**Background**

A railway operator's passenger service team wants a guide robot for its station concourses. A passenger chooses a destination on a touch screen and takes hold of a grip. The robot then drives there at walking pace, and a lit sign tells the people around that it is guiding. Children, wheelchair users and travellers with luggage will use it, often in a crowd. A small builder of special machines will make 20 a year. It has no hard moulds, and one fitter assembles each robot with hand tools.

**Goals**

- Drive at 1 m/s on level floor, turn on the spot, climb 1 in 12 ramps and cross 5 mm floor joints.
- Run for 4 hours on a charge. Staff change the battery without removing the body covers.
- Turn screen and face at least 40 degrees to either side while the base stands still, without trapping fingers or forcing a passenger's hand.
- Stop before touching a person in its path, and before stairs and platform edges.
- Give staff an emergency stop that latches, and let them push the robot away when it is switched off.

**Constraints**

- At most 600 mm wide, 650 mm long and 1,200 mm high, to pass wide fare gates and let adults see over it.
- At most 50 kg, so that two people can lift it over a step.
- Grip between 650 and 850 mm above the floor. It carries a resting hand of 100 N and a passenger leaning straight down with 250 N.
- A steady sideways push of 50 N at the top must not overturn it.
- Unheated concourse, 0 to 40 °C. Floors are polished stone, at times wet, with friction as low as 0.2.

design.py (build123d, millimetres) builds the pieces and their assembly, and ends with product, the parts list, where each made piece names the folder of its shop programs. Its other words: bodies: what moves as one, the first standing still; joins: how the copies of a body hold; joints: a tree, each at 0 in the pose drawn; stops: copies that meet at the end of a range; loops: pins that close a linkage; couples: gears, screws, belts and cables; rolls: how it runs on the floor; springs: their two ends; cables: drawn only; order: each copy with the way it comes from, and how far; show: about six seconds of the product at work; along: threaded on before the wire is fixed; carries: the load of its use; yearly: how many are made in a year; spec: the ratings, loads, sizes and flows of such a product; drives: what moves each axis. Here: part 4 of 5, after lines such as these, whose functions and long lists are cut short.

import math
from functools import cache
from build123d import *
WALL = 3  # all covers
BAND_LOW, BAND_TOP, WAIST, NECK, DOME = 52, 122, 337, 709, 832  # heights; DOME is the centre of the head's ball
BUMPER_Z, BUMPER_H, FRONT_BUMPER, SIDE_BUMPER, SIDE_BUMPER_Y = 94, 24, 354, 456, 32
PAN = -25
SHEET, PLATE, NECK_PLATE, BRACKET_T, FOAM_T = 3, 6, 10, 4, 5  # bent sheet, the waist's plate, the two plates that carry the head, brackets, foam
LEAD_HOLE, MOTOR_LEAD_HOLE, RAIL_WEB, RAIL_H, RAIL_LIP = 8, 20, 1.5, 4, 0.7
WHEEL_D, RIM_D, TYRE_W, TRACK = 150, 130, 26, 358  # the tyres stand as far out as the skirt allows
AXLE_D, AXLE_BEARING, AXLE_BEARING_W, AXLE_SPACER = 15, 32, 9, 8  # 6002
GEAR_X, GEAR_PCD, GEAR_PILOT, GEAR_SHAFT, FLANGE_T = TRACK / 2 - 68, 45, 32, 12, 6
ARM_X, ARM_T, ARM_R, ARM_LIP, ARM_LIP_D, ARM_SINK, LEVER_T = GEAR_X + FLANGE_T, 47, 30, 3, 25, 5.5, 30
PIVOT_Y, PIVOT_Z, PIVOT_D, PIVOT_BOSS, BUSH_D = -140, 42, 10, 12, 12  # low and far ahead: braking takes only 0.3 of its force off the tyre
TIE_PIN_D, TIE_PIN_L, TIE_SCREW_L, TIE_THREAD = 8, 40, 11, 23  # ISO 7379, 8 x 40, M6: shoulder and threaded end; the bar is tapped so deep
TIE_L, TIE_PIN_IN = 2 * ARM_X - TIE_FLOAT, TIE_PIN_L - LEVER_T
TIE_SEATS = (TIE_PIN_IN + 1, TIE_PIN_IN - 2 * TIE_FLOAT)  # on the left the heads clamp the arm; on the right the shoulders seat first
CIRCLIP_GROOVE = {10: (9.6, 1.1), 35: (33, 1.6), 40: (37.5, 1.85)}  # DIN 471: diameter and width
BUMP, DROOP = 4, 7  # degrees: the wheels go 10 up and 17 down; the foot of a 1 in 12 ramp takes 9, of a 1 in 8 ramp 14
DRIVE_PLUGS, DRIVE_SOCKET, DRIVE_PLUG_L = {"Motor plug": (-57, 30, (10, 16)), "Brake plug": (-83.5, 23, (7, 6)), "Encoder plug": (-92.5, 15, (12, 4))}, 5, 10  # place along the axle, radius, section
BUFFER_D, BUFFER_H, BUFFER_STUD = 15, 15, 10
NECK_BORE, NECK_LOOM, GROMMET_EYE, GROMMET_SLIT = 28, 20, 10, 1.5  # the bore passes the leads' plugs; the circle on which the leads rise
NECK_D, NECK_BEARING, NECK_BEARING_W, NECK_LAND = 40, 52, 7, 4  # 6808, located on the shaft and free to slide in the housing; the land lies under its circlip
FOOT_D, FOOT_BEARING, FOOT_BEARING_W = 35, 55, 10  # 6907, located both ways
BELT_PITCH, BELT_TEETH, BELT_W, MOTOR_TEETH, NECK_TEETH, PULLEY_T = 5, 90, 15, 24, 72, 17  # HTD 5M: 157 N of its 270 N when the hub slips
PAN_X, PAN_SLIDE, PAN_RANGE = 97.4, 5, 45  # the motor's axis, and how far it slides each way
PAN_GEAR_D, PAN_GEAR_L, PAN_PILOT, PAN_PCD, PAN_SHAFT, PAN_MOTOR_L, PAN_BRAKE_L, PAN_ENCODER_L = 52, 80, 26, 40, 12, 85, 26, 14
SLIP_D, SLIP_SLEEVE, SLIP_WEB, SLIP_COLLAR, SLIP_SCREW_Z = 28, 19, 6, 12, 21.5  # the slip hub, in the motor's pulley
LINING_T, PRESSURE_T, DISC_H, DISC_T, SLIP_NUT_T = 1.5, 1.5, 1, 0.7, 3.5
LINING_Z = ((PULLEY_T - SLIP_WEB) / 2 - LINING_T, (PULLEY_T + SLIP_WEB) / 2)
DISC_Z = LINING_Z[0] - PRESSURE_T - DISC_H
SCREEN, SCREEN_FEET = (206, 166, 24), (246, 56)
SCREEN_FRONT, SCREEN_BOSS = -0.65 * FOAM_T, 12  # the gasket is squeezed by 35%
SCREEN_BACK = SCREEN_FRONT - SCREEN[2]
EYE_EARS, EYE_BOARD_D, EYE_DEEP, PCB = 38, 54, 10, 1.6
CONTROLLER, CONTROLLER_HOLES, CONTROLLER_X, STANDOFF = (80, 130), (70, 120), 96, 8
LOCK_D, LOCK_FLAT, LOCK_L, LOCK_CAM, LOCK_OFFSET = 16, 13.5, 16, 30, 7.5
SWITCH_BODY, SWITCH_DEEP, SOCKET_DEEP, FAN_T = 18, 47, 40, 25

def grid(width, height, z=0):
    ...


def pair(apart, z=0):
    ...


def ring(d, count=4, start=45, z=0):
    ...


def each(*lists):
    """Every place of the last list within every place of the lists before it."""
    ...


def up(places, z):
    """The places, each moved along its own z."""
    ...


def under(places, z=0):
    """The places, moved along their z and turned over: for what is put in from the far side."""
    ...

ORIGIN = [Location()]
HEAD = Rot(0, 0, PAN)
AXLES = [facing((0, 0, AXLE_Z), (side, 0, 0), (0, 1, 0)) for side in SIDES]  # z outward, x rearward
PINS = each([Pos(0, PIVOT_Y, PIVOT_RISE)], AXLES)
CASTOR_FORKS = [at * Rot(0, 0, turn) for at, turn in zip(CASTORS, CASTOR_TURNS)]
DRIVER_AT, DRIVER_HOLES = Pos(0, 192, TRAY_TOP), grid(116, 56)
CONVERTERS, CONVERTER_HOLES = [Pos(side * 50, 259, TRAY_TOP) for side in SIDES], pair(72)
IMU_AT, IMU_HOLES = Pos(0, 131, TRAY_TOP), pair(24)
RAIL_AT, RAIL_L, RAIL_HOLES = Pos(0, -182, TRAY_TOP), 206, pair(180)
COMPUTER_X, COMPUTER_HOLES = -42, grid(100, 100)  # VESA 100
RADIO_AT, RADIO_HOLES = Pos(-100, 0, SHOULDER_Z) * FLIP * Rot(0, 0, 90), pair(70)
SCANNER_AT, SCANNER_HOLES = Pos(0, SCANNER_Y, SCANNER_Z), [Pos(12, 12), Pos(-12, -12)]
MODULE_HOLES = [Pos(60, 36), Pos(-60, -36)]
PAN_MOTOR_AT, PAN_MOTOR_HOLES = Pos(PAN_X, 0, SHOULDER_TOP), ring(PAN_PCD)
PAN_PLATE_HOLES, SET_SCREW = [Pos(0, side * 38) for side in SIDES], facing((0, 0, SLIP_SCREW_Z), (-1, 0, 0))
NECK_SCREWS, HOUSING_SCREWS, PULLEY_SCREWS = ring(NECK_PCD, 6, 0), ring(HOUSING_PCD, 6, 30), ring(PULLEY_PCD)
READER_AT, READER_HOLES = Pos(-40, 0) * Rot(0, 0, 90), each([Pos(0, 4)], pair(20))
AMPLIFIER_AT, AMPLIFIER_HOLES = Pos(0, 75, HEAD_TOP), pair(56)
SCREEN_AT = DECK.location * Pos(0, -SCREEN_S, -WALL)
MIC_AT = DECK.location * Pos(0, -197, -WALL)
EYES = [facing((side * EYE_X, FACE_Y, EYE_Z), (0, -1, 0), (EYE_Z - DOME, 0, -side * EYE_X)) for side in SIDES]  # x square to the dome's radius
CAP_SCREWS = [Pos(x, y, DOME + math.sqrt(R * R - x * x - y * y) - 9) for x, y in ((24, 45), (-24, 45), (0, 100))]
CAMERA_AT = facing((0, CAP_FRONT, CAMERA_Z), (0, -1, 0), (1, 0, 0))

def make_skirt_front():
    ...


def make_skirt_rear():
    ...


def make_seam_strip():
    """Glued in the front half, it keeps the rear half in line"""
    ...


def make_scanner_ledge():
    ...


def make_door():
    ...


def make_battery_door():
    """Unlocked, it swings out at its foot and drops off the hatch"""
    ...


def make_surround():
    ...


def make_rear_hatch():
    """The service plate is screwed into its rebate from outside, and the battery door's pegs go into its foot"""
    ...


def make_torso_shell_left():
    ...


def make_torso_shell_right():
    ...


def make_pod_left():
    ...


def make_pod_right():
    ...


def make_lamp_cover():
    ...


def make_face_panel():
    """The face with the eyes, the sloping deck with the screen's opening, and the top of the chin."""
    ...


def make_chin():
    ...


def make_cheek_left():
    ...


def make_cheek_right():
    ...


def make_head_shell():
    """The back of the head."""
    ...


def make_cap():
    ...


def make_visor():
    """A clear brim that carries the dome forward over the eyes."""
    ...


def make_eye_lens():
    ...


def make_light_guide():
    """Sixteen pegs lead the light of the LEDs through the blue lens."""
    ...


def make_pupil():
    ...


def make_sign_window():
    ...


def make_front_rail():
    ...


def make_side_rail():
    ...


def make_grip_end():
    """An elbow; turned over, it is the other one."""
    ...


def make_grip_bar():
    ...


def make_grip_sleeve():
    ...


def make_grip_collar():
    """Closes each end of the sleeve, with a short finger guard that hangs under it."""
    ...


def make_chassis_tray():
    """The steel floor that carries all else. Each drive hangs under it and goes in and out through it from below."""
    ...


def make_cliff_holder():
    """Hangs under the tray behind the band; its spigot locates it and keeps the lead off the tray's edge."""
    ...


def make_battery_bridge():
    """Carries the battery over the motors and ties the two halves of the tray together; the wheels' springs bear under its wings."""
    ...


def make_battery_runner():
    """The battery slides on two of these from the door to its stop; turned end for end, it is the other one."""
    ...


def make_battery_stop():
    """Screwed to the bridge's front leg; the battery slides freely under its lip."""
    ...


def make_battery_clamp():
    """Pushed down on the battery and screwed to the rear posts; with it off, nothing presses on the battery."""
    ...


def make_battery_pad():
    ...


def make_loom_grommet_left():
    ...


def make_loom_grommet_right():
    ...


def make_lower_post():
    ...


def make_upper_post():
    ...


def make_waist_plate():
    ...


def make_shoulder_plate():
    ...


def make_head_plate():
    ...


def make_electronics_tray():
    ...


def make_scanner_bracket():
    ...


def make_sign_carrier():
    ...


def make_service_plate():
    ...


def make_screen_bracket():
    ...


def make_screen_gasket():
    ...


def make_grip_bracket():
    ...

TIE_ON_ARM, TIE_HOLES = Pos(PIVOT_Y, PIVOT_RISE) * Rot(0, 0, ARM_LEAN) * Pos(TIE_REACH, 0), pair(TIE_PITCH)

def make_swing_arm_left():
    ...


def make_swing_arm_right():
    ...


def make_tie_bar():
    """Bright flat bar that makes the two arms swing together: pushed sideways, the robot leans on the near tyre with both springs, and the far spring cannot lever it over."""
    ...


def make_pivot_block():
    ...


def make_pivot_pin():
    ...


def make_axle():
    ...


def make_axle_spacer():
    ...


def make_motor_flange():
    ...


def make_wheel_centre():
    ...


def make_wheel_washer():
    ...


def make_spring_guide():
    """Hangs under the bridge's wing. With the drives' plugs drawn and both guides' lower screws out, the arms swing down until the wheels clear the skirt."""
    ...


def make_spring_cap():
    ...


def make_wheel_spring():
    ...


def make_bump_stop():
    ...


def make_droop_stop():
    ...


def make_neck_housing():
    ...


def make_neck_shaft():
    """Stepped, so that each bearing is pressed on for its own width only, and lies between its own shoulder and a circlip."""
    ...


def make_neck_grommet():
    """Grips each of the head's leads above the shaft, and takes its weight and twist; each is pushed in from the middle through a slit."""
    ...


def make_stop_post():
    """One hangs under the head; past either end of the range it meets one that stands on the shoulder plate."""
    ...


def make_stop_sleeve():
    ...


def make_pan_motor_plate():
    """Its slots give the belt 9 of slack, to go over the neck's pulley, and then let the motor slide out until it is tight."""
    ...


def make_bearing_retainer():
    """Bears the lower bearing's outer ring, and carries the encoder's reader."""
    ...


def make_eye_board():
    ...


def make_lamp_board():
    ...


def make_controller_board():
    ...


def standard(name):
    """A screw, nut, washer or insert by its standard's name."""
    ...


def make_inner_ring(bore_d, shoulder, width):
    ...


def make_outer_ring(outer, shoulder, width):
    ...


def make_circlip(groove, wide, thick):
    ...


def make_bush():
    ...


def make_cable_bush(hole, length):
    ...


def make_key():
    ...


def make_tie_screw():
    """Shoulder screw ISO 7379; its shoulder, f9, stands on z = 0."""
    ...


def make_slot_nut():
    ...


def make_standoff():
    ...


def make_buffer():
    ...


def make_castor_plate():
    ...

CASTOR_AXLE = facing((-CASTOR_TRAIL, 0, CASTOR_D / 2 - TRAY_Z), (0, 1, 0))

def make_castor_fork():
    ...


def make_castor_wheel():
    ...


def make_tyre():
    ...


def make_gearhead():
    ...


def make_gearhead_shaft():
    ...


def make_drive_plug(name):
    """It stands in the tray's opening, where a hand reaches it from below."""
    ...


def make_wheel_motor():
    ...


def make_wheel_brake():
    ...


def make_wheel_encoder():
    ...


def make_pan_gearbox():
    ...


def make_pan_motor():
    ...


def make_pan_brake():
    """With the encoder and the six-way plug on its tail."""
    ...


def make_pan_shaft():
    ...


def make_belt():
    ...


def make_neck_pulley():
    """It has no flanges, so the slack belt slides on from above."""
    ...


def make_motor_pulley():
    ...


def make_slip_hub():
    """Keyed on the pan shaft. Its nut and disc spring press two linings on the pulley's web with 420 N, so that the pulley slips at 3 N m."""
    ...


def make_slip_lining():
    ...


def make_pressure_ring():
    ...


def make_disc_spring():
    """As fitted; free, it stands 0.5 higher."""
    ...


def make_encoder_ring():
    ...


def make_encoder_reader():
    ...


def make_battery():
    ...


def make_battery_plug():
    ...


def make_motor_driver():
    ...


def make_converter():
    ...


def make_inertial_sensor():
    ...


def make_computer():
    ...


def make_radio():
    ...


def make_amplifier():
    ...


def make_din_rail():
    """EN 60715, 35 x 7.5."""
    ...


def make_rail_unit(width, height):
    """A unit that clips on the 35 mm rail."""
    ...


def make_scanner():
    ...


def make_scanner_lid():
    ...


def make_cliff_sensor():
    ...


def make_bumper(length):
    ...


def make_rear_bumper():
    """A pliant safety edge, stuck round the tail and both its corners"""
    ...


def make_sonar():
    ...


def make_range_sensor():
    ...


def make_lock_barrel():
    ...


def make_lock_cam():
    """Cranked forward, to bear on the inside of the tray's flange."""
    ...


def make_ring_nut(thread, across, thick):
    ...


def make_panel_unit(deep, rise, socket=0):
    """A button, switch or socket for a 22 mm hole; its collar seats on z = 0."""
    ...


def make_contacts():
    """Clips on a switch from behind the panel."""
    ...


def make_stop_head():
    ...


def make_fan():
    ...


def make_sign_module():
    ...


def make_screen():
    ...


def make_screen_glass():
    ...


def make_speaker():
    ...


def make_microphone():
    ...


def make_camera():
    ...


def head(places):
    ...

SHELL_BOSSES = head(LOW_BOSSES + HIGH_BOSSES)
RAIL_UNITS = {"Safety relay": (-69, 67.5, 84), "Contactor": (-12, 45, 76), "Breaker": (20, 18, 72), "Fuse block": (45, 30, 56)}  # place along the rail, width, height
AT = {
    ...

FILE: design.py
    "Pupil": head(up(EYES, -WALL)),
    "Light guide": head(up(EYES, -WALL)),
    "Eye board": head(up(EYES, -EYE_DEEP - PCB)),
    "Eye screw": head(under(each(EYES, pair(2 * EYE_EARS)), -EYE_DEEP - PCB)),
    "Screen gasket": head(up([SCREEN_AT], -FOAM_T)),
    "Screen": head(up([SCREEN_AT], SCREEN_FRONT)),
    "Screen glass": head(up([SCREEN_AT], SCREEN_FRONT)),
    "Screen bracket": head([SCREEN_AT]),
    "Screen screw": head(under(each([SCREEN_AT], grid(75, 75)), SCREEN_BACK - SHEET)),
    "Screen bracket screw": head(under(each([SCREEN_AT], grid(*SCREEN_FEET)), -SCREEN_BOSS - SHEET)),
    "Microphone": head([MIC_AT]),
    "Visor": [HEAD],
    "Shell insert": SHELL_BOSSES,
    "Head shell": [HEAD],
    "Head screw": up(SHELL_BOSSES, 4),
    "Cap": [HEAD],
    "Cap screw": head(under(CAP_SCREWS)),
    "Camera": head([CAMERA_AT]),
}

SCREWS = {
    "Flange nut": "CLINCH M4", "Floor nut": "CLINCH M5", "Runner nut": "CLINCH M4", "Bridge nut": "CLINCH M5", "Castor bolt": "ISO7380 M6x14", "Castor nut": "ISO10511 M6",
    "Pin screw": "ISO4026 M4x6", "Pivot screw": "ISO4762 M5x12", "Gearhead screw": "ISO4762 M5x55", "Wheel screw": "ISO10642 M6x16", "Spring bolt": "ISO4762 M5x12", "Droop screw": "ISO7380 M5x12",
    "Unit screw": "ISO7380 M4x8", "DIN rail screw": "ISO7380 M5x8", "Bridge screw": "ISO4762 M5x10", "Runner screw": "ISO10642 M4x10", "Battery stop screw": "ISO4762 M5x10", "Clamp screw": "ISO4762 M4x8",
    "Tray screw": "ISO4762 M5x16", "Waist screw": "ISO4762 M5x20", "Upper post screw": "ISO4762 M5x20", "Shoulder screw": "ISO4762 M5x25",
    "Scanner bracket screw": "ISO4762 M4x10", "Scanner screw": "ISO4762 M3x10", "Buffer nut": "ISO10511 M4", "Computer screw": "ISO7380 M4x8",
    "Standoff screw": "ISO7380 M3x6", "Controller screw": "ISO7380 M3x6", "Skirt screw": "ISO7380 M4x10", "Ledge screw": "ISO4762 M4x10",
    "Radio screw": "ISO7380 M4x16", "Housing screw": "ISO7380 M5x20", "Retainer screw": "ISO4762 M4x10", "Reader screw": "ISO4762 M3x8",
    "Pulley screw": "ISO4762 M4x16", "Pan motor screw": "ISO10642 M4x12", "Set screw": "ISO4026 M4x8",
    "Pan plate washer": "ISO7089 M5", "Pan plate screw": "ISO4762 M5x16", "Module screw": "ISO4762 M3x8",
    "Sign screw": "TAPPING 3.5x13", "Wing screw": "ISO10642 M4x8", "Hatch screw": "ISO10642 M4x8", "Service insert": "INSERT M4x6", "Service screw": "ISO7380 M4x8", "Fan screw": "TAPPING 4.8x13",
    "Shell screw": "ISO7380 M4x12", "Pod screw": "TAPPING 3.5x13", "Lamp screw": "TAPPING 2.9x9.5", "Cover screw": "TAPPING 2.9x9.5", "Head plate screw": "ISO4762 M5x20",
    "Stop screw": "ISO4762 M6x20", "Head stop screw": "ISO4762 M6x20", "Amplifier screw": "ISO7380 M4x16", "Grip bracket screw": "ISO4762 M5x16", "Grip screw": "ISO4762 M6x25",
    "Chin screw": "TAPPING 3.5x16", "Lug screw": "ISO4762 M4x12", "Speaker screw": "TAPPING 2.9x9.5", "Eye screw": "TAPPING 2.9x9.5",
    "Screen screw": "ISO7380 M4x8", "Screen bracket screw": "TAPPING 3.5x13", "Shell insert": "INSERT M4x6", "Head screw": "ISO4762 M4x10",
    "Cap screw": "TAPPING 3.5x19", "Holder screw": "TAPPING 3.5x13",
}
# The robot shakes, so each machine screw without a lock nut is locked: with liquid in metal, with a dry patch where it passes plastic or is undone in service.
PATCHED = ("Skirt screw", "Ledge screw", "Wing screw", "Shell screw", "Lug screw", "Head screw", "Controller screw", "Module screw", "Scanner screw", "Reader screw", "Hatch screw", "Service screw", "Clamp screw", "Droop screw")
LOCKED = {
    name: name + (", nylon patch" if name in PATCHED else ", thread lock")
    for name, size in SCREWS.items() if size.split()[0] in ("ISO4762", "ISO7380", "ISO10642", "ISO4026") and name != "Castor bolt"
} | {"Tie screw": "Tie screw, nylon patch"}

if __name__ == "__main__":
    assembly = Compound(children=[
        *[at * make_chassis_tray() for at in AT["Chassis tray"]],  # Chassis tray
        *[at * standard(SCREWS["Flange nut"]) for at in AT["Flange nut"]],  # Flange nut
        *[at * standard(SCREWS["Floor nut"]) for at in AT["Floor nut"]],  # Floor nut
        *[at * make_cable_bush(LEAD_HOLE, SHEET) for at in AT["Tray bush"]],  # Tray bush
        *[at * make_castor_plate() for at in AT["Castor plate"]],  # Castor plate
        *[at * make_castor_fork() for at in AT["Castor fork"]],  # Castor fork
        *[at * make_castor_wheel() for at in AT["Castor wheel"]],  # Castor wheel
        *[at * standard(SCREWS["Castor bolt"]) for at in AT["Castor bolt"]],  # Castor bolt
        *[at * standard(SCREWS["Castor nut"]) for at in AT["Castor nut"]],  # Castor nut
        *[at * make_swing_arm_left() for at in AT["Swing arm left"]],  # Swing arm left
        *[at * make_swing_arm_right() for at in AT["Swing arm right"]],  # Swing arm right
        *[at * make_bush() for at in AT["Pivot bush"]],  # Pivot bush
        *[at * make_pivot_block() for at in AT["Pivot block"]],  # Pivot block
        *[at * make_pivot_pin() for at in AT["Pivot pin"]],  # Pivot pin
        *[at * make_circlip(CIRCLIP_GROOVE[PIVOT_D][0], 1.8, 1) for at in AT["Pivot circlip"]],  # Pivot circlip
        *[at * standard(SCREWS["Pin screw"]) for at in AT["Pin screw"]],  # Pin screw, thread lock
        *[at * standard(SCREWS["Pivot screw"]) for at in AT["Pivot screw"]],  # Pivot screw, thread lock
        *[at * make_inner_ring(AXLE_D, 20.4, AXLE_BEARING_W) for at in AT["Axle bearing inner ring"]],  # Axle bearing inner ring
        *[at * make_outer_ring(AXLE_BEARING, 20.4, AXLE_BEARING_W) for at in AT["Axle bearing outer ring"]],  # Axle bearing outer ring
        *[at * make_axle_spacer() for at in AT["Axle spacer"]],  # Axle spacer
        *[at * make_axle() for at in AT["Axle"]],  # Axle
        *[at * make_key() for at in AT["Axle key"]],  # Axle key
        *[at * make_motor_flange() for at in AT["Motor flange"]],  # Motor flange
        *[at * make_gearhead() for at in AT["Gearhead"]],  # Gearhead
        *[at * make_gearhead_shaft() for at in AT["Gearhead shaft"]],  # Gearhead shaft
        *[at * make_wheel_motor() for at in AT["Wheel motor"]],  # Wheel motor
        *[at * make_wheel_brake() for at in AT["Wheel brake"]],  # Wheel brake
        *[at * make_wheel_encoder() for at in AT["Wheel encoder"]],  # Wheel encoder
        *[at * make_drive_plug("Motor plug") for at in AT["Motor plug"]],  # Motor plug
        *[at * make_drive_plug("Brake plug") for at in AT["Brake plug"]],  # Brake plug
        *[at * make_drive_plug("Encoder plug") for at in AT["Encoder plug"]],  # Encoder plug
        *[at * standard(SCREWS["Gearhead screw"]) for at in AT["Gearhead screw"]],  # Gearhead screw, thread lock
        *[at * make_wheel_centre() for at in AT["Wheel centre"]],  # Wheel centre
        *[at * make_tyre() for at in AT["Tyre"]],  # Tyre
        *[at * make_wheel_washer() for at in AT["Wheel washer"]],  # Wheel washer
        *[at * standard(SCREWS["Wheel screw"]) for at in AT["Wheel screw"]],  # Wheel screw, thread lock
        *[at * make_tie_bar() for at in AT["Tie bar"]],  # Tie bar
        *[at * make_tie_screw() for at in AT["Tie screw"]],  # Tie screw, nylon patch
        *[at * make_droop_stop() for at in AT["Droop stop"]],  # Droop stop
        *[at * make_spring_guide() for at in AT["Spring guide"]],  # Spring guide
        *[at * make_wheel_spring() for at in AT["Wheel spring"]],  # Wheel spring
        *[at * make_bump_stop() for at in AT["Bump stop"]],  # Bump stop
        *[at * make_spring_cap() for at in AT["Spring cap"]],  # Spring cap
        *[at * standard(SCREWS["Spring bolt"]) for at in AT["Spring bolt"]],  # Spring bolt, thread lock
        *[at * standard(SCREWS["Droop screw"]) for at in AT["Droop screw"]],  # Droop screw, nylon patch
        *[at * make_motor_driver() for at in AT["Motor driver"]],  # Motor driver
        *[at * make_converter() for at in AT["Converter 12 V"]],  # Converter 12 V
        *[at * make_converter() for at in AT["Converter 5 V"]],  # Converter 5 V
        *[at * make_inertial_sensor() for at in AT["Inertial sensor"]],  # Inertial sensor
        *[at * standard(SCREWS["Unit screw"]) for at in AT["Unit screw"]],  # Unit screw, thread lock
        *[at * make_cliff_holder() for at in AT["Cliff holder"]],  # Cliff holder
        *[at * make_cliff_sensor() for at in AT["Cliff sensor"]],  # Cliff sensor
        *[at * standard(SCREWS["Holder screw"]) for at in AT["Holder screw"]],  # Holder screw
        *[at * make_din_rail() for at in AT["DIN rail"]],  # DIN rail
        *[at * standard(SCREWS["DIN rail screw"]) for at in AT["DIN rail screw"]],  # DIN rail screw, thread lock
        *[at * make_rail_unit(*RAIL_UNITS["Safety relay"][1:]) for at in AT["Safety relay"]],  # Safety relay
        *[at * make_rail_unit(*RAIL_UNITS["Contactor"][1:]) for at in AT["Contactor"]],  # Contactor
        *[at * make_rail_unit(*RAIL_UNITS["Breaker"][1:]) for at in AT["Breaker"]],  # Breaker
        *[at * make_rail_unit(*RAIL_UNITS["Fuse block"][1:]) for at in AT["Fuse block"]],  # Fuse block
        *[at * make_battery_bridge() for at in AT["Battery bridge"]],  # Battery bridge
        *[at * standard(SCREWS["Bridge nut"]) for at in AT["Bridge nut"]],  # Bridge nut
        *[at * standard(SCREWS["Runner nut"]) for at in AT["Runner nut"]],  # Runner nut
        *[at * make_cable_bush(MOTOR_LEAD_HOLE, SHEET) for at in AT["Bridge bush"]],  # Bridge bush
        *[at * standard(SCREWS["Bridge screw"]) for at in AT["Bridge screw"]],  # Bridge screw, thread lock
        *[at * make_battery_runner() for at in AT["Battery runner"]],  # Battery runner
        *[at * standard(SCREWS["Runner screw"]) for at in AT["Runner screw"]],  # Runner screw, thread lock
        *[at * make_battery_stop() for at in AT["Battery stop"]],  # Battery stop
        *[at * standard(SCREWS["Battery stop screw"]) for at in AT["Battery stop screw"]],  # Battery stop screw, thread lock
        *[at * make_battery() for at in AT["Battery"]],  # Battery
        *[at * make_battery_plug() for at in AT["Battery plug"]],  # Battery plug
        *[at * make_battery_clamp() for at in AT["Battery clamp"]],  # Battery clamp
        *[at * make_battery_pad() for at in AT["Battery pad"]],  # Battery pad
        *[at * standard(SCREWS["Clamp screw"]) for at in AT["Clamp screw"]],  # Clamp screw, nylon patch
        *[at * make_slot_nut() for at in AT["Clamp slot nut"]],  # Clamp slot nut
        *[at * make_lower_post() for at in AT["Lower post"]],  # Lower post
        *[at * standard(SCREWS["Tray screw"]) for at in AT["Tray screw"]],  # Tray screw, thread lock
        *[at * make_waist_plate() for at in AT["Waist plate"]],  # Waist plate
        *[at * standard(SCREWS["Waist screw"]) for at in AT["Waist screw"]],  # Waist screw, thread lock
        *[at * make_loom_grommet_left() for at in AT["Loom grommet left"]],  # Loom grommet left
        *[at * make_loom_grommet_right() for at in AT["Loom grommet right"]],  # Loom grommet right
        *[at * make_upper_post() for at in AT["Upper post"]],  # Upper post
        *[at * standard(SCREWS["Upper post screw"]) for at in AT["Upper post screw"]],  # Upper post screw, thread lock
        *[at * make_slot_nut() for at in AT["Slot nut"]],  # Slot nut
        *[at * make_slot_nut() for at in AT["Hatch slot nut"]],  # Hatch slot nut
        *[at * make_scanner_bracket() for at in AT["Scanner bracket"]],  # Scanner bracket
        *[at * standard(SCREWS["Scanner bracket screw"]) for at in AT["Scanner bracket screw"]],  # Scanner bracket screw, thread lock
        *[at * make_cable_bush(14, BRACKET_T) for at in AT["Scanner bush"]],  # Scanner bush
        *[at * make_scanner() for at in AT["Laser scanner"]],  # Laser scanner
        *[at * make_scanner_lid() for at in AT["Scanner lid"]],  # Scanner lid
        *[at * standard(SCREWS["Scanner screw"]) for at in AT["Scanner screw"]],  # Scanner screw, nylon patch
        *[at * make_buffer() for at in AT["Tray buffer"]],  # Tray buffer
        *[at * make_electronics_tray() for at in AT["Electronics tray"]],  # Electronics tray
        *[at * standard(SCREWS["Buffer nut"]) for at in AT["Buffer nut"]],  # Buffer nut
        *[at * make_computer() for at in AT["Computer"]],  # Computer
        *[at * standard(SCREWS["Computer screw"]) for at in AT["Computer screw"]],  # Computer screw, thread lock
        *[at * make_standoff() for at in AT["Standoff"]],  # Standoff
        *[at * standard(SCREWS["Standoff screw"]) for at in AT["Standoff screw"]],  # Standoff screw, thread lock
        *[at * make_controller_board() for at in AT["Controller board"]],  # Controller board
        *[at * standard(SCREWS["Controller screw"]) for at in AT["Controller screw"]],  # Controller screw, nylon patch
        *[at * make_skirt_front() for at in AT["Skirt front"]],  # Skirt front
        *[at * make_seam_strip() for at in AT["Seam strip"]],  # Seam strip
        *[at * make_skirt_rear() for at in AT["Skirt rear"]],  # Skirt rear
        *[at * make_front_rail() for at in AT["Front rail"]],  # Front rail
        *[at * make_side_rail() for at in AT["Side rail"]],  # Side rail
        *[at * standard(SCREWS["Skirt screw"]) for at in AT["Skirt screw"]],  # Skirt screw, nylon patch
        *[at * make_bumper(FRONT_BUMPER) for at in AT["Front bumper"]],  # Front bumper
        *[at * make_bumper(SIDE_BUMPER) for at in AT["Side bumper"]],  # Side bumper
        *[at * make_rear_bumper() for at in AT["Rear bumper"]],  # Rear bumper
        *[at * make_door() for at in AT["Door"]],  # Door
        *[at * make_battery_door() for at in AT["Battery door"]],  # Battery door
        *[at * make_lock_barrel() for at in AT["Lock barrel"]],  # Lock barrel
        *[at * make_lock_cam() for at in AT["Lock cam"]],  # Lock cam
        *[at * make_ring_nut(LOCK_D, 19, 2.5) for at in AT["Lock nut"]],  # Lock nut
        *[at * make_scanner_ledge() for at in AT["Scanner ledge"]],  # Scanner ledge
        *[at * standard(SCREWS["Ledge screw"]) for at in AT["Ledge screw"]],  # Ledge screw, nylon patch
        *[at * make_shoulder_plate() for at in AT["Shoulder plate"]],  # Shoulder plate
        *[at * standard(SCREWS["Shoulder screw"]) for at in AT["Shoulder screw"]],  # Shoulder screw, thread lock
        *[at * make_radio() for at in AT["Radio"]],  # Radio
        *[at * standard(SCREWS["Radio screw"]) for at in AT["Radio screw"]],  # Radio screw, thread lock
        *[at * make_neck_housing() for at in AT["Neck housing"]],  # Neck housing
        *[at * standard(SCREWS["Housing screw"]) for at in AT["Housing screw"]],  # Housing screw, thread lock
        *[at * make_inner_ring(NECK_D, 44.2, NECK_BEARING_W) for at in AT["Neck bearing inner ring"]],  # Neck bearing inner ring
        *[at * make_outer_ring(NECK_BEARING, 44.2, NECK_BEARING_W) for at in AT["Neck bearing outer ring"]],  # Neck bearing outer ring
        *[at * make_inner_ring(FOOT_D, 42, FOOT_BEARING_W) for at in AT["Lower neck bearing inner ring"]],  # Lower neck bearing inner ring
        *[at * make_outer_ring(FOOT_BEARING, 42, FOOT_BEARING_W) for at in AT["Lower neck bearing outer ring"]],  # Lower neck bearing outer ring
        *[at * make_neck_shaft() for at in AT["Neck shaft"]],  # Neck shaft
        *[at * make_circlip(CIRCLIP_GROOVE[FOOT_D][0], 3.9, 1.5) for at in AT["Neck circlip"]],  # Neck circlip
        *[at * make_circlip(CIRCLIP_GROOVE[NECK_D][0], 4.4, 1.75) for at in AT["Upper neck circlip"]],  # Upper neck circlip
        *[at * make_bearing_retainer() for at in AT["Bearing retainer"]],  # Bearing retainer
        *[at * standard(SCREWS["Retainer screw"]) for at in AT["Retainer screw"]],  # Retainer screw, thread lock
        *[at * make_encoder_ring() for at in AT["Encoder ring"]],  # Encoder ring
        *[at * make_encoder_reader() for at in AT["Encoder reader"]],  # Encoder reader
        *[at * standard(SCREWS["Reader screw"]) for at in AT["Reader screw"]],  # Reader screw, nylon patch
        *[at * make_neck_pulley() for at in AT["Neck pulley"]],  # Neck pulley
        *[at * standard(SCREWS["Pulley screw"]) for at in AT["Pulley screw"]],  # Pulley screw, thread lock
        *[at * make_pan_gearbox() for at in AT["Pan gearbox"]],  # Pan gearbox
        *[at * make_pan_motor() for at in AT["Pan motor"]],  # Pan motor
        *[at * make_pan_brake() for at in AT["Pan brake"]],  # Pan brake
        *[at * make_pan_shaft() for at in AT["Pan shaft"]],  # Pan shaft
        *[at * make_pan_motor_plate() for at in AT["Pan motor plate"]],  # Pan motor plate
        *[at * standard(SCREWS["Pan motor screw"]) for at in AT["Pan motor screw"]],  # Pan motor screw, thread lock
        *[at * standard(SCREWS["Pan plate washer"]) for at in AT["Pan plate washer"]],  # Pan plate washer
        *[at * standard(SCREWS["Pan plate screw"]) for at in AT["Pan plate screw"]],  # Pan plate screw, thread lock

        *[at * make_motor_pulley() for at in AT["Motor pulley"]],  # Motor pulley
        *[at * make_slip_hub() for at in AT["Slip hub"]],  # Slip hub
        *[at * make_slip_lining() for at in AT["Slip lining"]],  # Slip lining
        *[at * make_pressure_ring() for at in AT["Pressure ring"]],  # Pressure ring
        *[at * make_disc_spring() for at in AT["Disc spring"]],  # Disc spring
        *[at * make_ring_nut(SLIP_SLEEVE, 24, SLIP_NUT_T) for at in AT["Slip nut"]],  # Slip nut
        *[at * standard(SCREWS["Set screw"]) for at in AT["Set screw"]],  # Set screw, thread lock
        *[at * make_belt() for at in AT["Belt"]],  # Belt
        *[at * make_stop_post() for at in AT["Stop post"]],  # Stop post
        *[at * make_stop_sleeve() for at in AT["Stop sleeve"]],  # Stop sleeve
        *[at * standard(SCREWS["Stop screw"]) for at in AT["Stop screw"]],  # Stop screw, thread lock
        *[at * make_surround() for at in AT["Sign surround"]],  # Sign surround
        *[at * make_sign_window() for at in AT["Sign window"]],  # Sign window
        *[at * make_sign_carrier() for at in AT["Sign carrier"]],  # Sign carrier
        *[at * make_sign_module() for at in AT["Sign module"]],  # Sign module
        *[at * standard(SCREWS["Module screw"]) for at in AT["Module screw"]],  # Module screw, nylon patch
        *[at * standard(SCREWS["Sign screw"]) for at in AT["Sign screw"]],  # Sign screw
        *[at * standard(SCREWS["Wing screw"]) for at in AT["Wing screw"]],  # Wing screw, nylon patch
        *[at * make_rear_hatch() for at in AT["Rear hatch"]],  # Rear hatch
        *[at * standard(SCREWS["Hatch screw"]) for at in AT["Hatch screw"]],  # Hatch screw, nylon patch
        *[at * standard(SCREWS["Service insert"]) for at in AT["Service insert"]],  # Service insert
        *[at * make_service_plate() for at in AT["Service plate"]],  # Service plate
        *[at * standard(SCREWS["Service screw"]) for at in AT["Service screw"]],  # Service screw, nylon patch
        *[at * make_fan() for at in AT["Fan"]],  # Fan
        *[at * standard(SCREWS["Fan screw"]) for at in AT["Fan screw"]],  # Fan screw
        *[at * make_panel_unit(SWITCH_BODY, 11) for at in AT["Emergency stop"]],  # Emergency stop
        *[at * make_stop_head() for at in AT["Emergency stop head"]],  # Emergency stop head
        *[at * make_contacts() for at in AT["Emergency stop contacts"]],  # Emergency stop contacts
        *[at * make_panel_unit(SWITCH_BODY, 12) for at in AT["Reset button"]],  # Reset button
        *[at * make_contacts() for at in AT["Reset contacts"]],  # Reset contacts
        *[at * make_panel_unit(SWITCH_BODY, 14, 3) for at in AT["Key switch"]],  # Key switch
        *[at * make_contacts() for at in AT["Key contacts"]],  # Key contacts
        *[at * make_panel_unit(SOCKET_DEEP, 4, 16) for at in AT["Charge socket"]],  # Charge socket
        *[at * make_panel_unit(SOCKET_DEEP, 4, 15) for at in AT["Network socket"]],  # Network socket
        *[at * make_panel_unit(SWITCH_BODY, 14, 3) for at in AT["Brake release"]],  # Brake release
        *[at * make_contacts() for at in AT["Release contacts"]],  # Release contacts
        *[at * make_ring_nut(22, 27, 6) for at in AT["Panel nut"]],  # Panel nut
        *[at * make_sonar() for at in AT["Sonar"]],  # Sonar
        *[at * make_sonar() for at in AT["Side sonar"]],  # Side sonar
        *[at * make_torso_shell_left() for at in AT["Torso shell left"]],  # Torso shell left
        *[at * make_torso_shell_right() for at in AT["Torso shell right"]],  # Torso shell right
        *[at * standard(SCREWS["Shell screw"]) for at in AT["Shell screw"]],  # Shell screw, nylon patch
        *[at * make_pod_left() for at in AT["Pod left"]],  # Pod left
        *[at * make_pod_right() for at in AT["Pod right"]],  # Pod right
        *[at * standard(SCREWS["Pod screw"]) for at in AT["Pod screw"]],  # Pod screw
        *[at * make_range_sensor() for at in AT["Range sensor"]],  # Range sensor
        *[at * make_lamp_board() for at in AT["Lamp board"]],  # Lamp board
        *[at * standard(SCREWS["Lamp screw"]) for at in AT["Lamp screw"]],  # Lamp screw
        *[at * make_lamp_cover() for at in AT["Lamp cover"]],  # Lamp cover
        *[at * standard(SCREWS["Cover screw"]) for at in AT["Cover screw"]],  # Cover screw
        *[at * make_head_plate() for at in AT["Head plate"]],  # Head plate
        *[at * standard(SCREWS["Head plate screw"]) for at in AT["Head plate screw"]],  # Head plate screw, thread lock
        *[at * make_cable_bush(NECK_BORE, 8) for at in AT["Neck bush"]],  # Neck bush
        *[at * make_neck_grommet() for at in AT["Neck grommet"]],  # Neck grommet
        *[at * make_stop_post() for at in AT["Head stop"]],  # Head stop
        *[at * standard(SCREWS["Head stop screw"]) for at in AT["Head stop screw"]],  # Head stop screw, thread lock
        *[at * make_amplifier() for at in AT["Amplifier"]],  # Amplifier
        *[at * standard(SCREWS["Amplifier screw"]) for at in AT["Amplifier screw"]],  # Amplifier screw, thread lock
        *[at * make_grip_bracket() for at in AT["Grip bracket"]],  # Grip bracket
        *[at * standard(SCREWS["Grip bracket screw"]) for at in AT["Grip bracket screw"]],  # Grip bracket screw, thread lock
        *[at * make_grip_end() for at in AT["Grip end"]],  # Grip end
        *[at * standard(SCREWS["Grip screw"]) for at in AT["Grip screw"]],  # Grip screw, thread lock
        *[at * make_grip_bar() for at in AT["Grip bar"]],  # Grip bar
        *[at * make_grip_sleeve() for at in AT["Grip sleeve"]],  # Grip sleeve
        *[at * make_grip_collar() for at in AT["Grip collar"]],  # Grip collar
        *[at * make_chin() for at in AT["Chin"]],  # Chin
        *[at * standard(SCREWS["Chin screw"]) for at in AT["Chin screw"]],  # Chin screw
        *[at * make_cheek_left() for at in AT["Cheek left"]],  # Cheek left
        *[at * make_cheek_right() for at in AT["Cheek right"]],  # Cheek right
        *[at * standard(SCREWS["Lug screw"]) for at in AT["Lug screw"]],  # Lug screw, nylon patch
        *[at * make_speaker() for at in AT["Speaker"]],  # Speaker
        *[at * standard(SCREWS["Speaker screw"]) for at in AT["Speaker screw"]],  # Speaker screw
        *[at * make_face_panel() for at in AT["Face panel"]],  # Face panel
        *[at * make_eye_lens() for at in AT["Eye lens"]],  # Eye lens
        *[at * make_pupil() for at in AT["Pupil"]],  # Pupil
        *[at * make_light_guide() for at in AT["Light guide"]],  # Light guide
        *[at * make_eye_board() for at in AT["Eye board"]],  # Eye board
        *[at * standard(SCREWS["Eye screw"]) for at in AT["Eye screw"]],  # Eye screw
        *[at * make_screen_gasket() for at in AT["Screen gasket"]],  # Screen gasket
        *[at * make_screen() for at in AT["Screen"]],  # Screen
        *[at * make_screen_glass() for at in AT["Screen glass"]],  # Screen glass
        *[at * make_screen_bracket() for at in AT["Screen bracket"]],  # Screen bracket
        *[at * standard(SCREWS["Screen screw"]) for at in AT["Screen screw"]],  # Screen screw, thread lock
        *[at * standard(SCREWS["Screen bracket screw"]) for at in AT["Screen bracket screw"]],  # Screen bracket screw
        *[at * make_microphone() for at in AT["Microphone"]],  # Microphone
        *[at * make_visor() for at in AT["Visor"]],  # Visor
        *[at * standard(SCREWS["Shell insert"]) for at in AT["Shell insert"]],  # Shell insert
        *[at * make_head_shell() for at in AT["Head shell"]],  # Head shell
        *[at * standard(SCREWS["Head screw"]) for at in AT["Head screw"]],  # Head screw, nylon patch
        *[at * make_cap() for at in AT["Cap"]],  # Cap
        *[at * standard(SCREWS["Cap screw"]) for at in AT["Cap screw"]],  # Cap screw
        *[at * make_camera() for at in AT["Camera"]],  # Camera
    ])


# ---------------------------------------------------------------- The product
def copies(*names, share=0, of=1):
    """The copies of these pieces; with share and of, one of so many equal lots of them (left and right)."""
    return [f"{LOCKED.get(name, name)}-{k + 1}" for name in names for k in range(len(AT[name])) if k * of // len(AT[name]) == share]


def place(copy):
    name, number = copy.rsplit("-", 1)
    return AT[name.split(",")[0]][int(number) - 1]


def point(at, *offset):
    return [round(v, 3) for v in (at * Pos(*offset or (0, 0, 0))).position]


def way(at, *direction):
    return [round(v, 5) for v in (at * Pos(*direction or (0, 0, 1))).position - at.position]


def made(name, material, finish, **more):
    return {name: {"folder": name.lower().replace(" ", "_"), "material": material, "finish": finish, **more}}


def bought(name, what, material, finish, grams, threads=(), **more):
    return {name: {"bought": what, "material": material, "finish": finish, "grams": grams, **({"threads": list(threads)} if threads else {}), **more}}


def thread(places, d, z0, z1, male=False, pitch=None):
    return [{"male": male, "d": d, "pitch": pitch or {3: 0.5, 4: 0.7, 5: 0.8, 6: 1}[d], "from": point(at, 0, 0, z0), "to": point(at, 0, 0, z1)} for at in places]


def joined(name, others, how):
    """Each copy of name joined to its equal lot of the others."""
    mine, theirs = copies(name), copies(*others.split(" + "))
    return [[copy, theirs[k * len(theirs) // len(mine)], how] for k, copy in enumerate(mine)]


ABOVE, BELOW = (0, 0, 1), (0, 0, -1)


def fit(names, travel=40, come=ABOVE, **lot):
    """Steps that bring copies in from come, a direction of their own; names joined by + are the parts of one unit."""
    steps = {}
    for unit in zip(*[copies(name, **lot) for name in names.split(" + ")]):
        steps.setdefault(tuple(way(place(unit[0]), *come)), []).extend(unit)
    return [{"put": put, "from": list(direction), "travel": travel} for direction, put in steps.items()]


def group(name, steps, come, travel):
    """What is built on the bench and then brought in as one."""
    return [{"group": name, "steps": steps}, {"put": ["@" + name], "from": list(come), "travel": travel}]


def start(*names, **lot):
    return [{"put": copies(*names, **lot)}]


SIDE_NAMES = ("left", "right")
BENT, BAR, STEEL = "aluminium 5052-H32", "aluminium 6061-T6", "steel C45"
WHITE, DARK = "#ecebe8 paint", "#3b3d40 paint"
# The wheels' brakes give 53 N a tyre, which a dry floor takes without a skid: it stops from 1.1 m/s in 0.37 m (0.71 m on wet, polished stone), with 0.1 s of delay.
WHEEL_DRIVE = "brushless planetary gear motor 24 V 80 W, 20:1, 150 rpm, 4 N m, with spring brake 0.2 N m, 500-line encoder and three keyed, latching plugs"
# The head's brake is on except while it pans. The hub slips first, at 9 N m on the neck or 34 N across the grip, so no hand overloads gears, belt or brake;
# the neck's own encoder keeps the angle. At the head's stops a pull goes into the frame.
SLIP_PULLEY = "timing pulley HTD 5M, 24 teeth, for 15 mm belt, on a friction slip hub set to 3 N m, bore 12 with keyway"
PAN_DRIVE = "planetary gear motor 52 mm, 24 V 1.2 A, 100:1, 30 rpm, 4 N m, radial load 350 N, with spring brake for 5 N m at its shaft, and encoder"
BATTERY_PACK = "LiFePO4 battery pack 24 V 30 Ah with protection board, thermistor, 40 A fuse, handle and keyed 50 A plug"
RELEASE = "key switch 22 mm, spring return, key free at rest only, 1 NO + 1 NC, 24 V 10 A"
SLOT_NUT = "T-slot nut for 20 mm profile, slot 6, M4, with ball, steel"
NECK_BALLS, FOOT_BALLS = "sealed ball bearing 6808, 40 x 52 x 7", "sealed ball bearing 6907, 35 x 55 x 10"
CASTOR = "hooded swivel castor, top plate 60 x 60, 50 x 20 rubber, trail 23, 40 kg"
SCANNER = "scanning laser range finder 24 V 3 W, 240 degrees, USB, with two stop-field outputs and three inputs that choose the field"
TOUCH = "open-frame touch screen 12 V 8 W, VESA 75"
ENCODER = "absolute magnetic ring encoder 5 V, bore 35, with reader"
LOCK = "cam lock 16 x 16, cam 30, offset 7.5, 2 keys, keyed alike"
STOP = "mushroom emergency stop button for a 22 mm hole, 40 mm head, 24 V, two NC contacts"
RESET, KEY_SWITCH = "push button 22 mm, 1 NO, 24 V", "key switch 22 mm, 1 NO, 24 V 10 A"
BUFFER = "rubber buffer mount 15 x 15 M4, two studs 10 mm"
BUFFER_THREADS = thread(ORIGIN, 4, 0, -BUFFER_STUD, True) + thread(ORIGIN, 4, BUFFER_H, BUFFER_H + BUFFER_STUD, True)
PANEL_THREAD = thread(ORIGIN, 22, 0, -14, True, 1.5)
SONAR = "ultrasonic range sensor 16 mm, 5 V, 40 kHz, addressed on a one-wire bus"

PIECES = {
    **made("Skirt front", "ABS", "#ecebe8 plastic"),
    **made("Skirt rear", "ABS", "#ecebe8 plastic"),
    **made("Seam strip", "ABS", "#ecebe8 plastic"),
    **made("Torso shell left", "ABS", "#ecebe8 plastic"),
    **made("Torso shell right", "ABS", "#ecebe8 plastic"),
    **made("Scanner ledge", "PA12", DARK),
    **made("Door", "PA12", DARK),
    **made("Battery door", "PA12", WHITE),
    **made("Sign surround", "PA12", DARK, folder="surround"),
    **made("Rear hatch", "PA12", WHITE),
    **made("Pod left", "PA12", DARK),
    **made("Pod right", "PA12", DARK),
    **made("Lamp cover", "resin", "#cfd2d8 plastic"),  # a tough, translucent resin
    **made("Face panel", "PA12", WHITE),
    **made("Chin", "PA12", WHITE),
    **made("Cheek left", "PA12", WHITE),
    **made("Cheek right", "PA12", WHITE),
    **made("Head shell", "PA12", WHITE),
    **made("Cap", "PA12", WHITE),
    **made("Visor", "acrylic", "clear"),
    **made("Eye lens", "acrylic", "#1668f0 plastic"),  # lens, pupil and light guide are tinted and let the light through
    **made("Pupil", "acrylic", "#1140b8 plastic"),
    **made("Light guide", "resin", "#9fe8ff plastic"),
    **made("Sign window", "acrylic", "#101012 plastic"),  # smoked: the LEDs shine through it
    **made("Screen gasket", "foam", "black rubber"),  # this and the battery's pad are self-adhesive EPDM sponge
    **made("Front rail", "aluminium 6063-T6", "aluminium"),
    **made("Side rail", "aluminium 6063-T6", "aluminium"),
    **made("Grip end", BAR, "#a9abb0 paint"),
    **made("Grip bar", BAR, "aluminium"),
    **made("Grip sleeve", "rubber EPDM", "black rubber"),
    **made("Grip collar", "ABS", "black plastic"),
    **made("Grip bracket", BAR, "aluminium"),
    **made("Chassis tray", "galvanised steel DX51D", "zinc steel"),
    **made("Cliff holder", "PA12", "black plastic"),
    **made("Battery bridge", BENT, "aluminium"),
    **made("Battery runner", "aluminium 6063-T6", "aluminium"),
    **made("Battery stop", BENT, "aluminium"),
    **made("Battery clamp", BENT, "aluminium"),
    **made("Battery pad", "foam", "black rubber"),
    **made("Loom grommet left", "rubber EPDM", "black rubber"),
    **made("Loom grommet right", "rubber EPDM", "black rubber"),
    **made("Lower post", "aluminium 6063-T6", "aluminium"),
    **made("Upper post", "aluminium 6063-T6", "aluminium"),
    **made("Waist plate", BAR, "aluminium"),
    **made("Shoulder plate", BAR, "aluminium"),
    **made("Head plate", BAR, "aluminium"),
    **made("Electronics tray", BENT, "aluminium"),
    **made("Scanner bracket", BENT, "aluminium"),
    **made("Sign carrier", BENT, "aluminium"),
    **made("Service plate", BENT, WHITE),
    **made("Screen bracket", BENT, "aluminium"),
    **made("Swing arm left", BAR, "aluminium"),
    **made("Swing arm right", BAR, "aluminium"),
    **made("Pivot block", BAR, "aluminium"),
    **made("Pivot pin", STEEL, "blackened steel"),
    **made("Axle", STEEL, "blackened steel"),
    **made("Axle spacer", BAR, "aluminium"),
    **made("Motor flange", BAR, "aluminium"),
    **made("Wheel centre", BAR, "aluminium"),
    **made("Wheel washer", BAR, "aluminium"),
    **made("Spring guide", "stainless steel 304", "stainless steel"),
    **made("Spring cap", "stainless steel 304", "stainless steel"),
    **made("Wheel spring", "spring steel", "spring steel"),
    **made("Bump stop", "rubber EPDM", "black rubber"),
    **made("Droop stop", "rubber EPDM", "black rubber"),
    **made("Neck housing", BAR, "aluminium"),
    **made("Neck shaft", BAR, "aluminium"),
    **made("Neck grommet", "rubber EPDM", "black rubber"),
    **made("Stop post", BAR, "aluminium"),
    **made("Head stop", BAR, "aluminium", folder="stop_post"),
    **made("Stop sleeve", "rubber EPDM", "black rubber"),
    **made("Pan motor plate", BENT, "aluminium"),
    **made("Bearing retainer", BENT, "aluminium"),
    **made("Tie bar", "mild steel S235", "zinc steel", threads=thread(TIE_HOLES, 6, TIE_L - TIE_SEATS[0], TIE_L - TIE_THREAD) + thread(TIE_HOLES, 6, TIE_SEATS[1], TIE_THREAD)),
    **made("Eye board", "FR4", "green"),
    **made("Lamp board", "FR4", "green"),
    **made("Controller board", "FR4", "green"),
    **{LOCKED.get(name, name): {"bought": size} for name, size in SCREWS.items()},
    **{LOCKED[name]: {"bought": SCREWS[name], "material": "stainless steel A2", "finish": "stainless steel"} for name in ("Shell screw", "Skirt screw", "Head screw", "Service screw", "Droop screw")},
    **{f"Axle bearing {part} ring": {"bought": "BEARING 6002"} for part in ("inner", "outer")},
    **bought("Neck bearing inner ring", NECK_BALLS, "bearing steel", "ground steel", 13),
    **bought("Neck bearing outer ring", NECK_BALLS, "bearing steel", "ground steel", 19),
    **bought("Lower neck bearing inner ring", FOOT_BALLS, "bearing steel", "ground steel", 27),
    **bought("Lower neck bearing outer ring", FOOT_BALLS, "bearing steel", "ground steel", 48),
    **bought("Castor plate", CASTOR, "zinc steel", "blackened steel", 86),
    **bought("Castor fork", CASTOR, "zinc steel", "blackened steel", 120),
    **bought("Castor wheel", CASTOR, "rubber", "black rubber", 33),
    **bought("Tyre", "solid polyurethane tyre 150 x 26, bore 130", "polyurethane rubber", "black rubber", 130),
    **bought("Gearhead", WHEEL_DRIVE, "steel", "steel", 560, thread(ring(GEAR_PCD), 5, 0, -10)),
    **bought("Gearhead shaft", WHEEL_DRIVE, "steel", "steel", 30),
    **bought("Wheel motor", WHEEL_DRIVE, "steel", "black paint", 480),
    **bought("Wheel brake", WHEEL_DRIVE, "steel", "zinc steel", 190),
    **bought("Wheel encoder", WHEEL_DRIVE, "PA6", "black plastic", 12),
    **{name: bought(name, WHEEL_DRIVE, "PA6", "white plastic", grams)[name] for name, grams in zip(DRIVE_PLUGS, (4, 1, 1))},
    **bought("Pivot bush", "plain bush with flange, bore 10, 12 x 9, steel-backed PTFE", "steel, PTFE lined", "bronze", 3),
    **bought(LOCKED["Tie screw"], "shoulder screw 8 x 40, M6, ISO 7379, 12.9", "alloy steel 12.9", "blackened steel", 23, thread(ORIGIN, 6, -2.6, -TIE_SCREW_L, True)),
    **bought("Pivot circlip", "circlip DIN 471 for a 10 shaft", "spring steel", "blackened steel", 0.4),
    **bought("Neck circlip", "circlip DIN 471 for a 35 shaft", "spring steel", "blackened steel", 4),
    **bought("Upper neck circlip", "circlip DIN 471 for a 40 shaft", "spring steel", "blackened steel", 6),
    **{name: {"bought": f"push-in cable bush for a {hole} hole", "material": "TPE", "finish": "black rubber", "grams": 0.5} for name, hole in (("Tray bush", LEAD_HOLE), ("Bridge bush", MOTOR_LEAD_HOLE), ("Scanner bush", 14), ("Neck bush", NECK_BORE))},
    **bought("Axle key", "key DIN 6885 A 5 x 5 x 12", STEEL, "steel", 2.1),
    **{name: bought(name, SLOT_NUT, "mild steel", "zinc steel", 2.3, thread(ORIGIN, 4, 1, -3.4))[name] for name in ("Slot nut", "Hatch slot nut", "Clamp slot nut")},
    **bought("Standoff", "hexagon standoff M3 x 8, tapped through, brass", "brass", "brass", 1.3, thread(ORIGIN, 3, 0, STANDOFF)),
    **bought("Tray buffer", BUFFER, "rubber", "black rubber", 7, BUFFER_THREADS),
    **bought("Pan gearbox", PAN_DRIVE, "steel", "steel", 850, thread(PAN_MOTOR_HOLES, 4, 0, -10)),
    **bought("Pan motor", PAN_DRIVE, "zinc steel", "zinc steel", 490),
    **bought("Pan brake", PAN_DRIVE, "steel", "black paint", 120),
    **bought("Pan shaft", PAN_DRIVE, STEEL, "steel", 38),
    **bought("Belt", "timing belt round-tooth 5 mm, 15 wide, endless, 450 long, 90 teeth", "rubber", "black rubber", 23, flexible=True),
    **bought("Neck pulley", "timing pulley HTD 5M, 72 teeth, for 15 mm belt, no flanges, bore 43, 4 x M4", "aluminium", "aluminium", 275, thread(PULLEY_SCREWS, 4, PULLEY_T, 0)),
    **bought("Motor pulley", SLIP_PULLEY, "aluminium", "aluminium", 27),
    **bought("Slip hub", SLIP_PULLEY, "steel", "blackened steel", 64, thread([SET_SCREW], 4, SLIP_D / 2, PAN_SHAFT / 2) + thread(ORIGIN, SLIP_SLEEVE, DISC_Z - SLIP_NUT_T, LINING_Z[0], True, 1)),
    **bought("Slip lining", SLIP_PULLEY, "friction lining", "#5a4632 plastic", 1),
    **bought("Pressure ring", SLIP_PULLEY, "steel", "blackened steel", 4),
    **bought("Disc spring", SLIP_PULLEY, "spring steel", "blackened steel", 2),
    **bought("Slip nut", SLIP_PULLEY, "steel", "blackened steel", 6, thread(ORIGIN, SLIP_SLEEVE, 0, SLIP_NUT_T, pitch=1)),  # set and locked by the hub's maker
    **bought("Encoder ring", ENCODER, "aluminium", "aluminium", 36),
    **bought("Encoder reader", ENCODER, "PA6", "black plastic", 12, thread(READER_HOLES, 3, 0, -7)),
    **bought("Battery", BATTERY_PACK, "ABS", "#23324a plastic", 7600),
    **bought("Battery plug", BATTERY_PACK, "PC", "red plastic", 40),
    **bought("Motor driver", "two-channel brushless motor driver 24 V 2 x 15 A with quick stop, safe torque off, encoder outputs, inrush limiter, and separately fed brake outputs with a release input", "aluminium", "black paint", 420, thread(DRIVER_HOLES, 4, 0, 7)),
    **bought("Converter 12 V", "DC converter 24 V to 12 V 100 W", "aluminium", "aluminium", 210, thread(CONVERTER_HOLES, 4, 0, 7)),
    **bought("Converter 5 V", "DC converter 24 V to 5 V 50 W", "aluminium", "aluminium", 200, thread(CONVERTER_HOLES, 4, 0, 7)),
    **bought("Inertial sensor", "six-axis inertial sensor 5 V", "aluminium", "red paint", 22, thread(IMU_HOLES, 4, 0, 7)),
    **bought("Cliff sensor", "optical distance switch 16 mm, 24 V, closed only within its window, set to 40 to 90 mm", "ABS", "black plastic", 5),
    **bought("DIN rail", f"top-hat rail EN 60715 35 x 7.5 x {RAIL_L}", "zinc steel", "zinc steel", 71),
    **bought("Safety relay", "configurable two-channel safety relay 24 V, 20 inputs, 4 safe and 4 signal outputs, each with manual or automatic reset, speed and direction monitor for two encoders, Ethernet, for DIN rail", "PA6", "#e8c21a plastic", 380),
    **bought("Contactor", "DC contactor 24 V 40 A with coil suppressor and mirror contact, for DIN rail", "PA6", "grey plastic", 340),
    **bought("Breaker", "DC circuit breaker 30 A, for DIN rail", "PA6", "white plastic", 120),
    **bought("Fuse block", "terminal block with negative bar and blade fuses 2, 5, 10, 15 and 20 A, for DIN rail", "PA6", "grey plastic", 90),
    **bought("Laser scanner", SCANNER, "PC", "black plastic", 140, thread(SCANNER_HOLES, 3, 0, 7)),
    **bought("Scanner lid", SCANNER, "aluminium", "aluminium", 4),
    **bought("Computer", "fanless box computer 12 V 35 W, VESA 100", "aluminium", "#55585c paint", 1800, thread(COMPUTER_HOLES, 4, 0, 7)),
    **bought("Radio", "wireless LAN unit, USB, 5 V 4 W", "aluminium", "#55585c paint", 210, thread(RADIO_HOLES, 4, 0, 7)),
    **bought("Amplifier", "USB audio unit with stereo amplifier 12 V 2 x 3 W", "aluminium", "black paint", 90, thread(AMPLIFIER_HOLES, 4, 0, 7)),
    **bought("Front bumper", f"safety edge switch strip 24 x 9, {FRONT_BUMPER} long", "rubber EPDM", "black rubber", 70),
    **bought("Side bumper", f"safety edge switch strip 24 x 9, {SIDE_BUMPER} long", "rubber EPDM", "black rubber", 90),
    **bought("Rear bumper", "pliant safety edge switch strip 24 x 9, 460 long, self-adhesive", "rubber EPDM", "black rubber", 100),
    **bought("Lock barrel", LOCK, "zinc", "chrome", 20, thread(ORIGIN, LOCK_D, 0, -LOCK_L, True, 1)),
    **bought("Lock cam", LOCK, "zinc steel", "zinc steel", 9),
    **bought("Lock nut", LOCK, "zinc steel", "zinc steel", 2.2, thread(ORIGIN, LOCK_D, 0, 2.5, pitch=1)),
    **bought("Sign module", "red and green LED matrix module 48 x 32 dots, 3 mm pitch, 5 V 8 W", "PC", "black plastic", 170, thread(MODULE_HOLES, 3, 0, -7)),
    **bought("Fan", "axial fan 60 x 60 x 25, 24 V 2 W, 38 m3/h", "PBT", "black plastic", 64),
    **bought("Emergency stop", STOP, "PA6", "#e8c21a plastic", 14, PANEL_THREAD),
    **bought("Emergency stop head", STOP, "PA6", "red plastic", 14),
    **bought("Reset button", RESET, "PA6", "#1c56b8 plastic", 16, PANEL_THREAD),
    **bought("Key switch", KEY_SWITCH, "zinc", "chrome", 45, PANEL_THREAD),
    **bought("Emergency stop contacts", STOP, "PA6", "grey plastic", 28),
    **bought("Reset contacts", RESET, "PA6", "grey plastic", 14),
    **bought("Key contacts", KEY_SWITCH, "PA6", "grey plastic", 14),
    **bought("Charge socket", "charging socket 22 mm, 3 poles with interlock, 30 V 15 A", "zinc", "chrome", 40, PANEL_THREAD),
    **bought("Network socket", "RJ45 panel socket 22 mm", "PA6", "black plastic", 20, PANEL_THREAD),
    **bought("Brake release", RELEASE, "zinc", "chrome", 45, PANEL_THREAD),  # the wheel brakes are off only while staff hold its key turned
    **bought("Release contacts", RELEASE, "PA6", "grey plastic", 28),
    **bought("Panel nut", "panel nut M22 x 1.5", "PA6", "grey plastic", 2, thread(ORIGIN, 22, 0, 6, pitch=1.5)),
    **bought("Sonar", SONAR, "aluminium", "black paint", 6),
    **bought("Side sonar", SONAR, "aluminium", "black paint", 6),
    **bought("Range sensor", "infrared time-of-flight range sensor, 100 x 100 points over 90 x 60 degrees, to 2.5 m, USB, 5 V 1.5 W", "ABS", "black plastic", 12),
    **bought("Speaker", "speaker 40 x 40 x 18, holes 33 apart, 8 ohm 3 W", "steel", "black paint", 45),
    **bought("Screen", TOUCH, "zinc steel", "zinc steel", 620, thread(grid(75, 75), 4, -SCREEN[2], 8 - SCREEN[2])),
    **bought("Screen glass", TOUCH, "glass", "#8fb4f4 plastic", 156),
    **bought("Microphone", "electret microphone capsule 9.7 mm", "aluminium", "black paint", 1),
    **bought("Camera", "USB bullet camera 14 mm, 5 V 1 W", "aluminium", "black paint", 9),
}

BODIES = {"base": copies("Chassis tray")}
JOINTS, STOPS = [], []
for k, side in enumerate(SIDE_NAMES):
    lot = {"share": k, "of": 2}
    BODIES[f"{side} arm"] = copies(f"Swing arm {side}") + copies("Pivot bush", "Axle bearing outer ring", "Motor flange", "Gearhead", "Wheel motor", "Wheel brake", "Wheel encoder", *DRIVE_PLUGS, "Gearhead screw", **lot)
    BODIES[f"{side} wheel"] = copies("Axle", "Axle bearing inner ring", "Axle spacer", "Axle key", "Gearhead shaft", "Wheel centre", "Tyre", "Wheel washer", "Wheel screw", **lot)
    JOINTS += [
        {"name": f"{side} swing", "type": "hinge", "on": "base", "moves": f"{side} arm", "at": point(PINS[k], 0, 0, ARM_X + LEVER_T / 2), "axis": [1, 0, 0], "range": [-DROOP, BUMP]},
        {"name": f"{side} wheel", "type": "hinge", "on": f"{side} arm", "moves": f"{side} wheel", "at": point(AXLES[k], 0, 0, TRACK / 2), "axis": [1, 0, 0]},
    ]
    STOPS += [{"joint": f"{side} swing", "at": at, "between": [f"Swing arm {side}-1", f"{stop}-{k + 1}"]} for at, stop in ((BUMP, "Bump stop"), (-DROOP, "Droop stop"))]
BODIES["left arm"] += copies("Tie bar", "Tie screw")
for k, fork in enumerate(CASTOR_FORKS, 1):
    BODIES[f"castor fork {k}"], BODIES[f"castor wheel {k}"] = [f"Castor fork-{k}"], [f"Castor wheel-{k}"]
    JOINTS += [
        {"name": f"castor swivel {k}", "type": "hinge", "on": "base", "moves": f"castor fork {k}", "at": point(fork), "axis": [0, 0, 1]},
        {"name": f"castor roll {k}", "type": "hinge", "on": f"castor fork {k}", "moves": f"castor wheel {k}", "at": point(fork * CASTOR_AXLE), "axis": way(fork * CASTOR_AXLE)},
    ]
NAMES = list(AT)
BODIES["head"] = copies("Neck shaft", "Neck bearing inner ring", "Lower neck bearing inner ring", "Neck circlip", "Upper neck circlip", "Encoder ring", "Neck pulley", "Pulley screw", *NAMES[NAMES.index("Head plate"):])
SLIP_PARTS = copies("Motor pulley", "Slip hub", "Slip lining", "Pressure ring", "Disc spring", "Slip nut")
BODIES["pan pulley"] = copies("Pan shaft", "Set screw") + SLIP_PARTS
JOINTS += [
    {"name": "head pan", "type": "hinge", "on": "base", "moves": "head", "at": [0, 0, NECK], "axis": [0, 0, 1], "range": [-PAN_RANGE - PAN, PAN_RANGE - PAN]},
    {"name": "pan motor", "type": "hinge", "on": "base", "moves": "pan pulley", "at": point(PAN_MOTOR_AT), "axis": [0, 0, 1]},
]
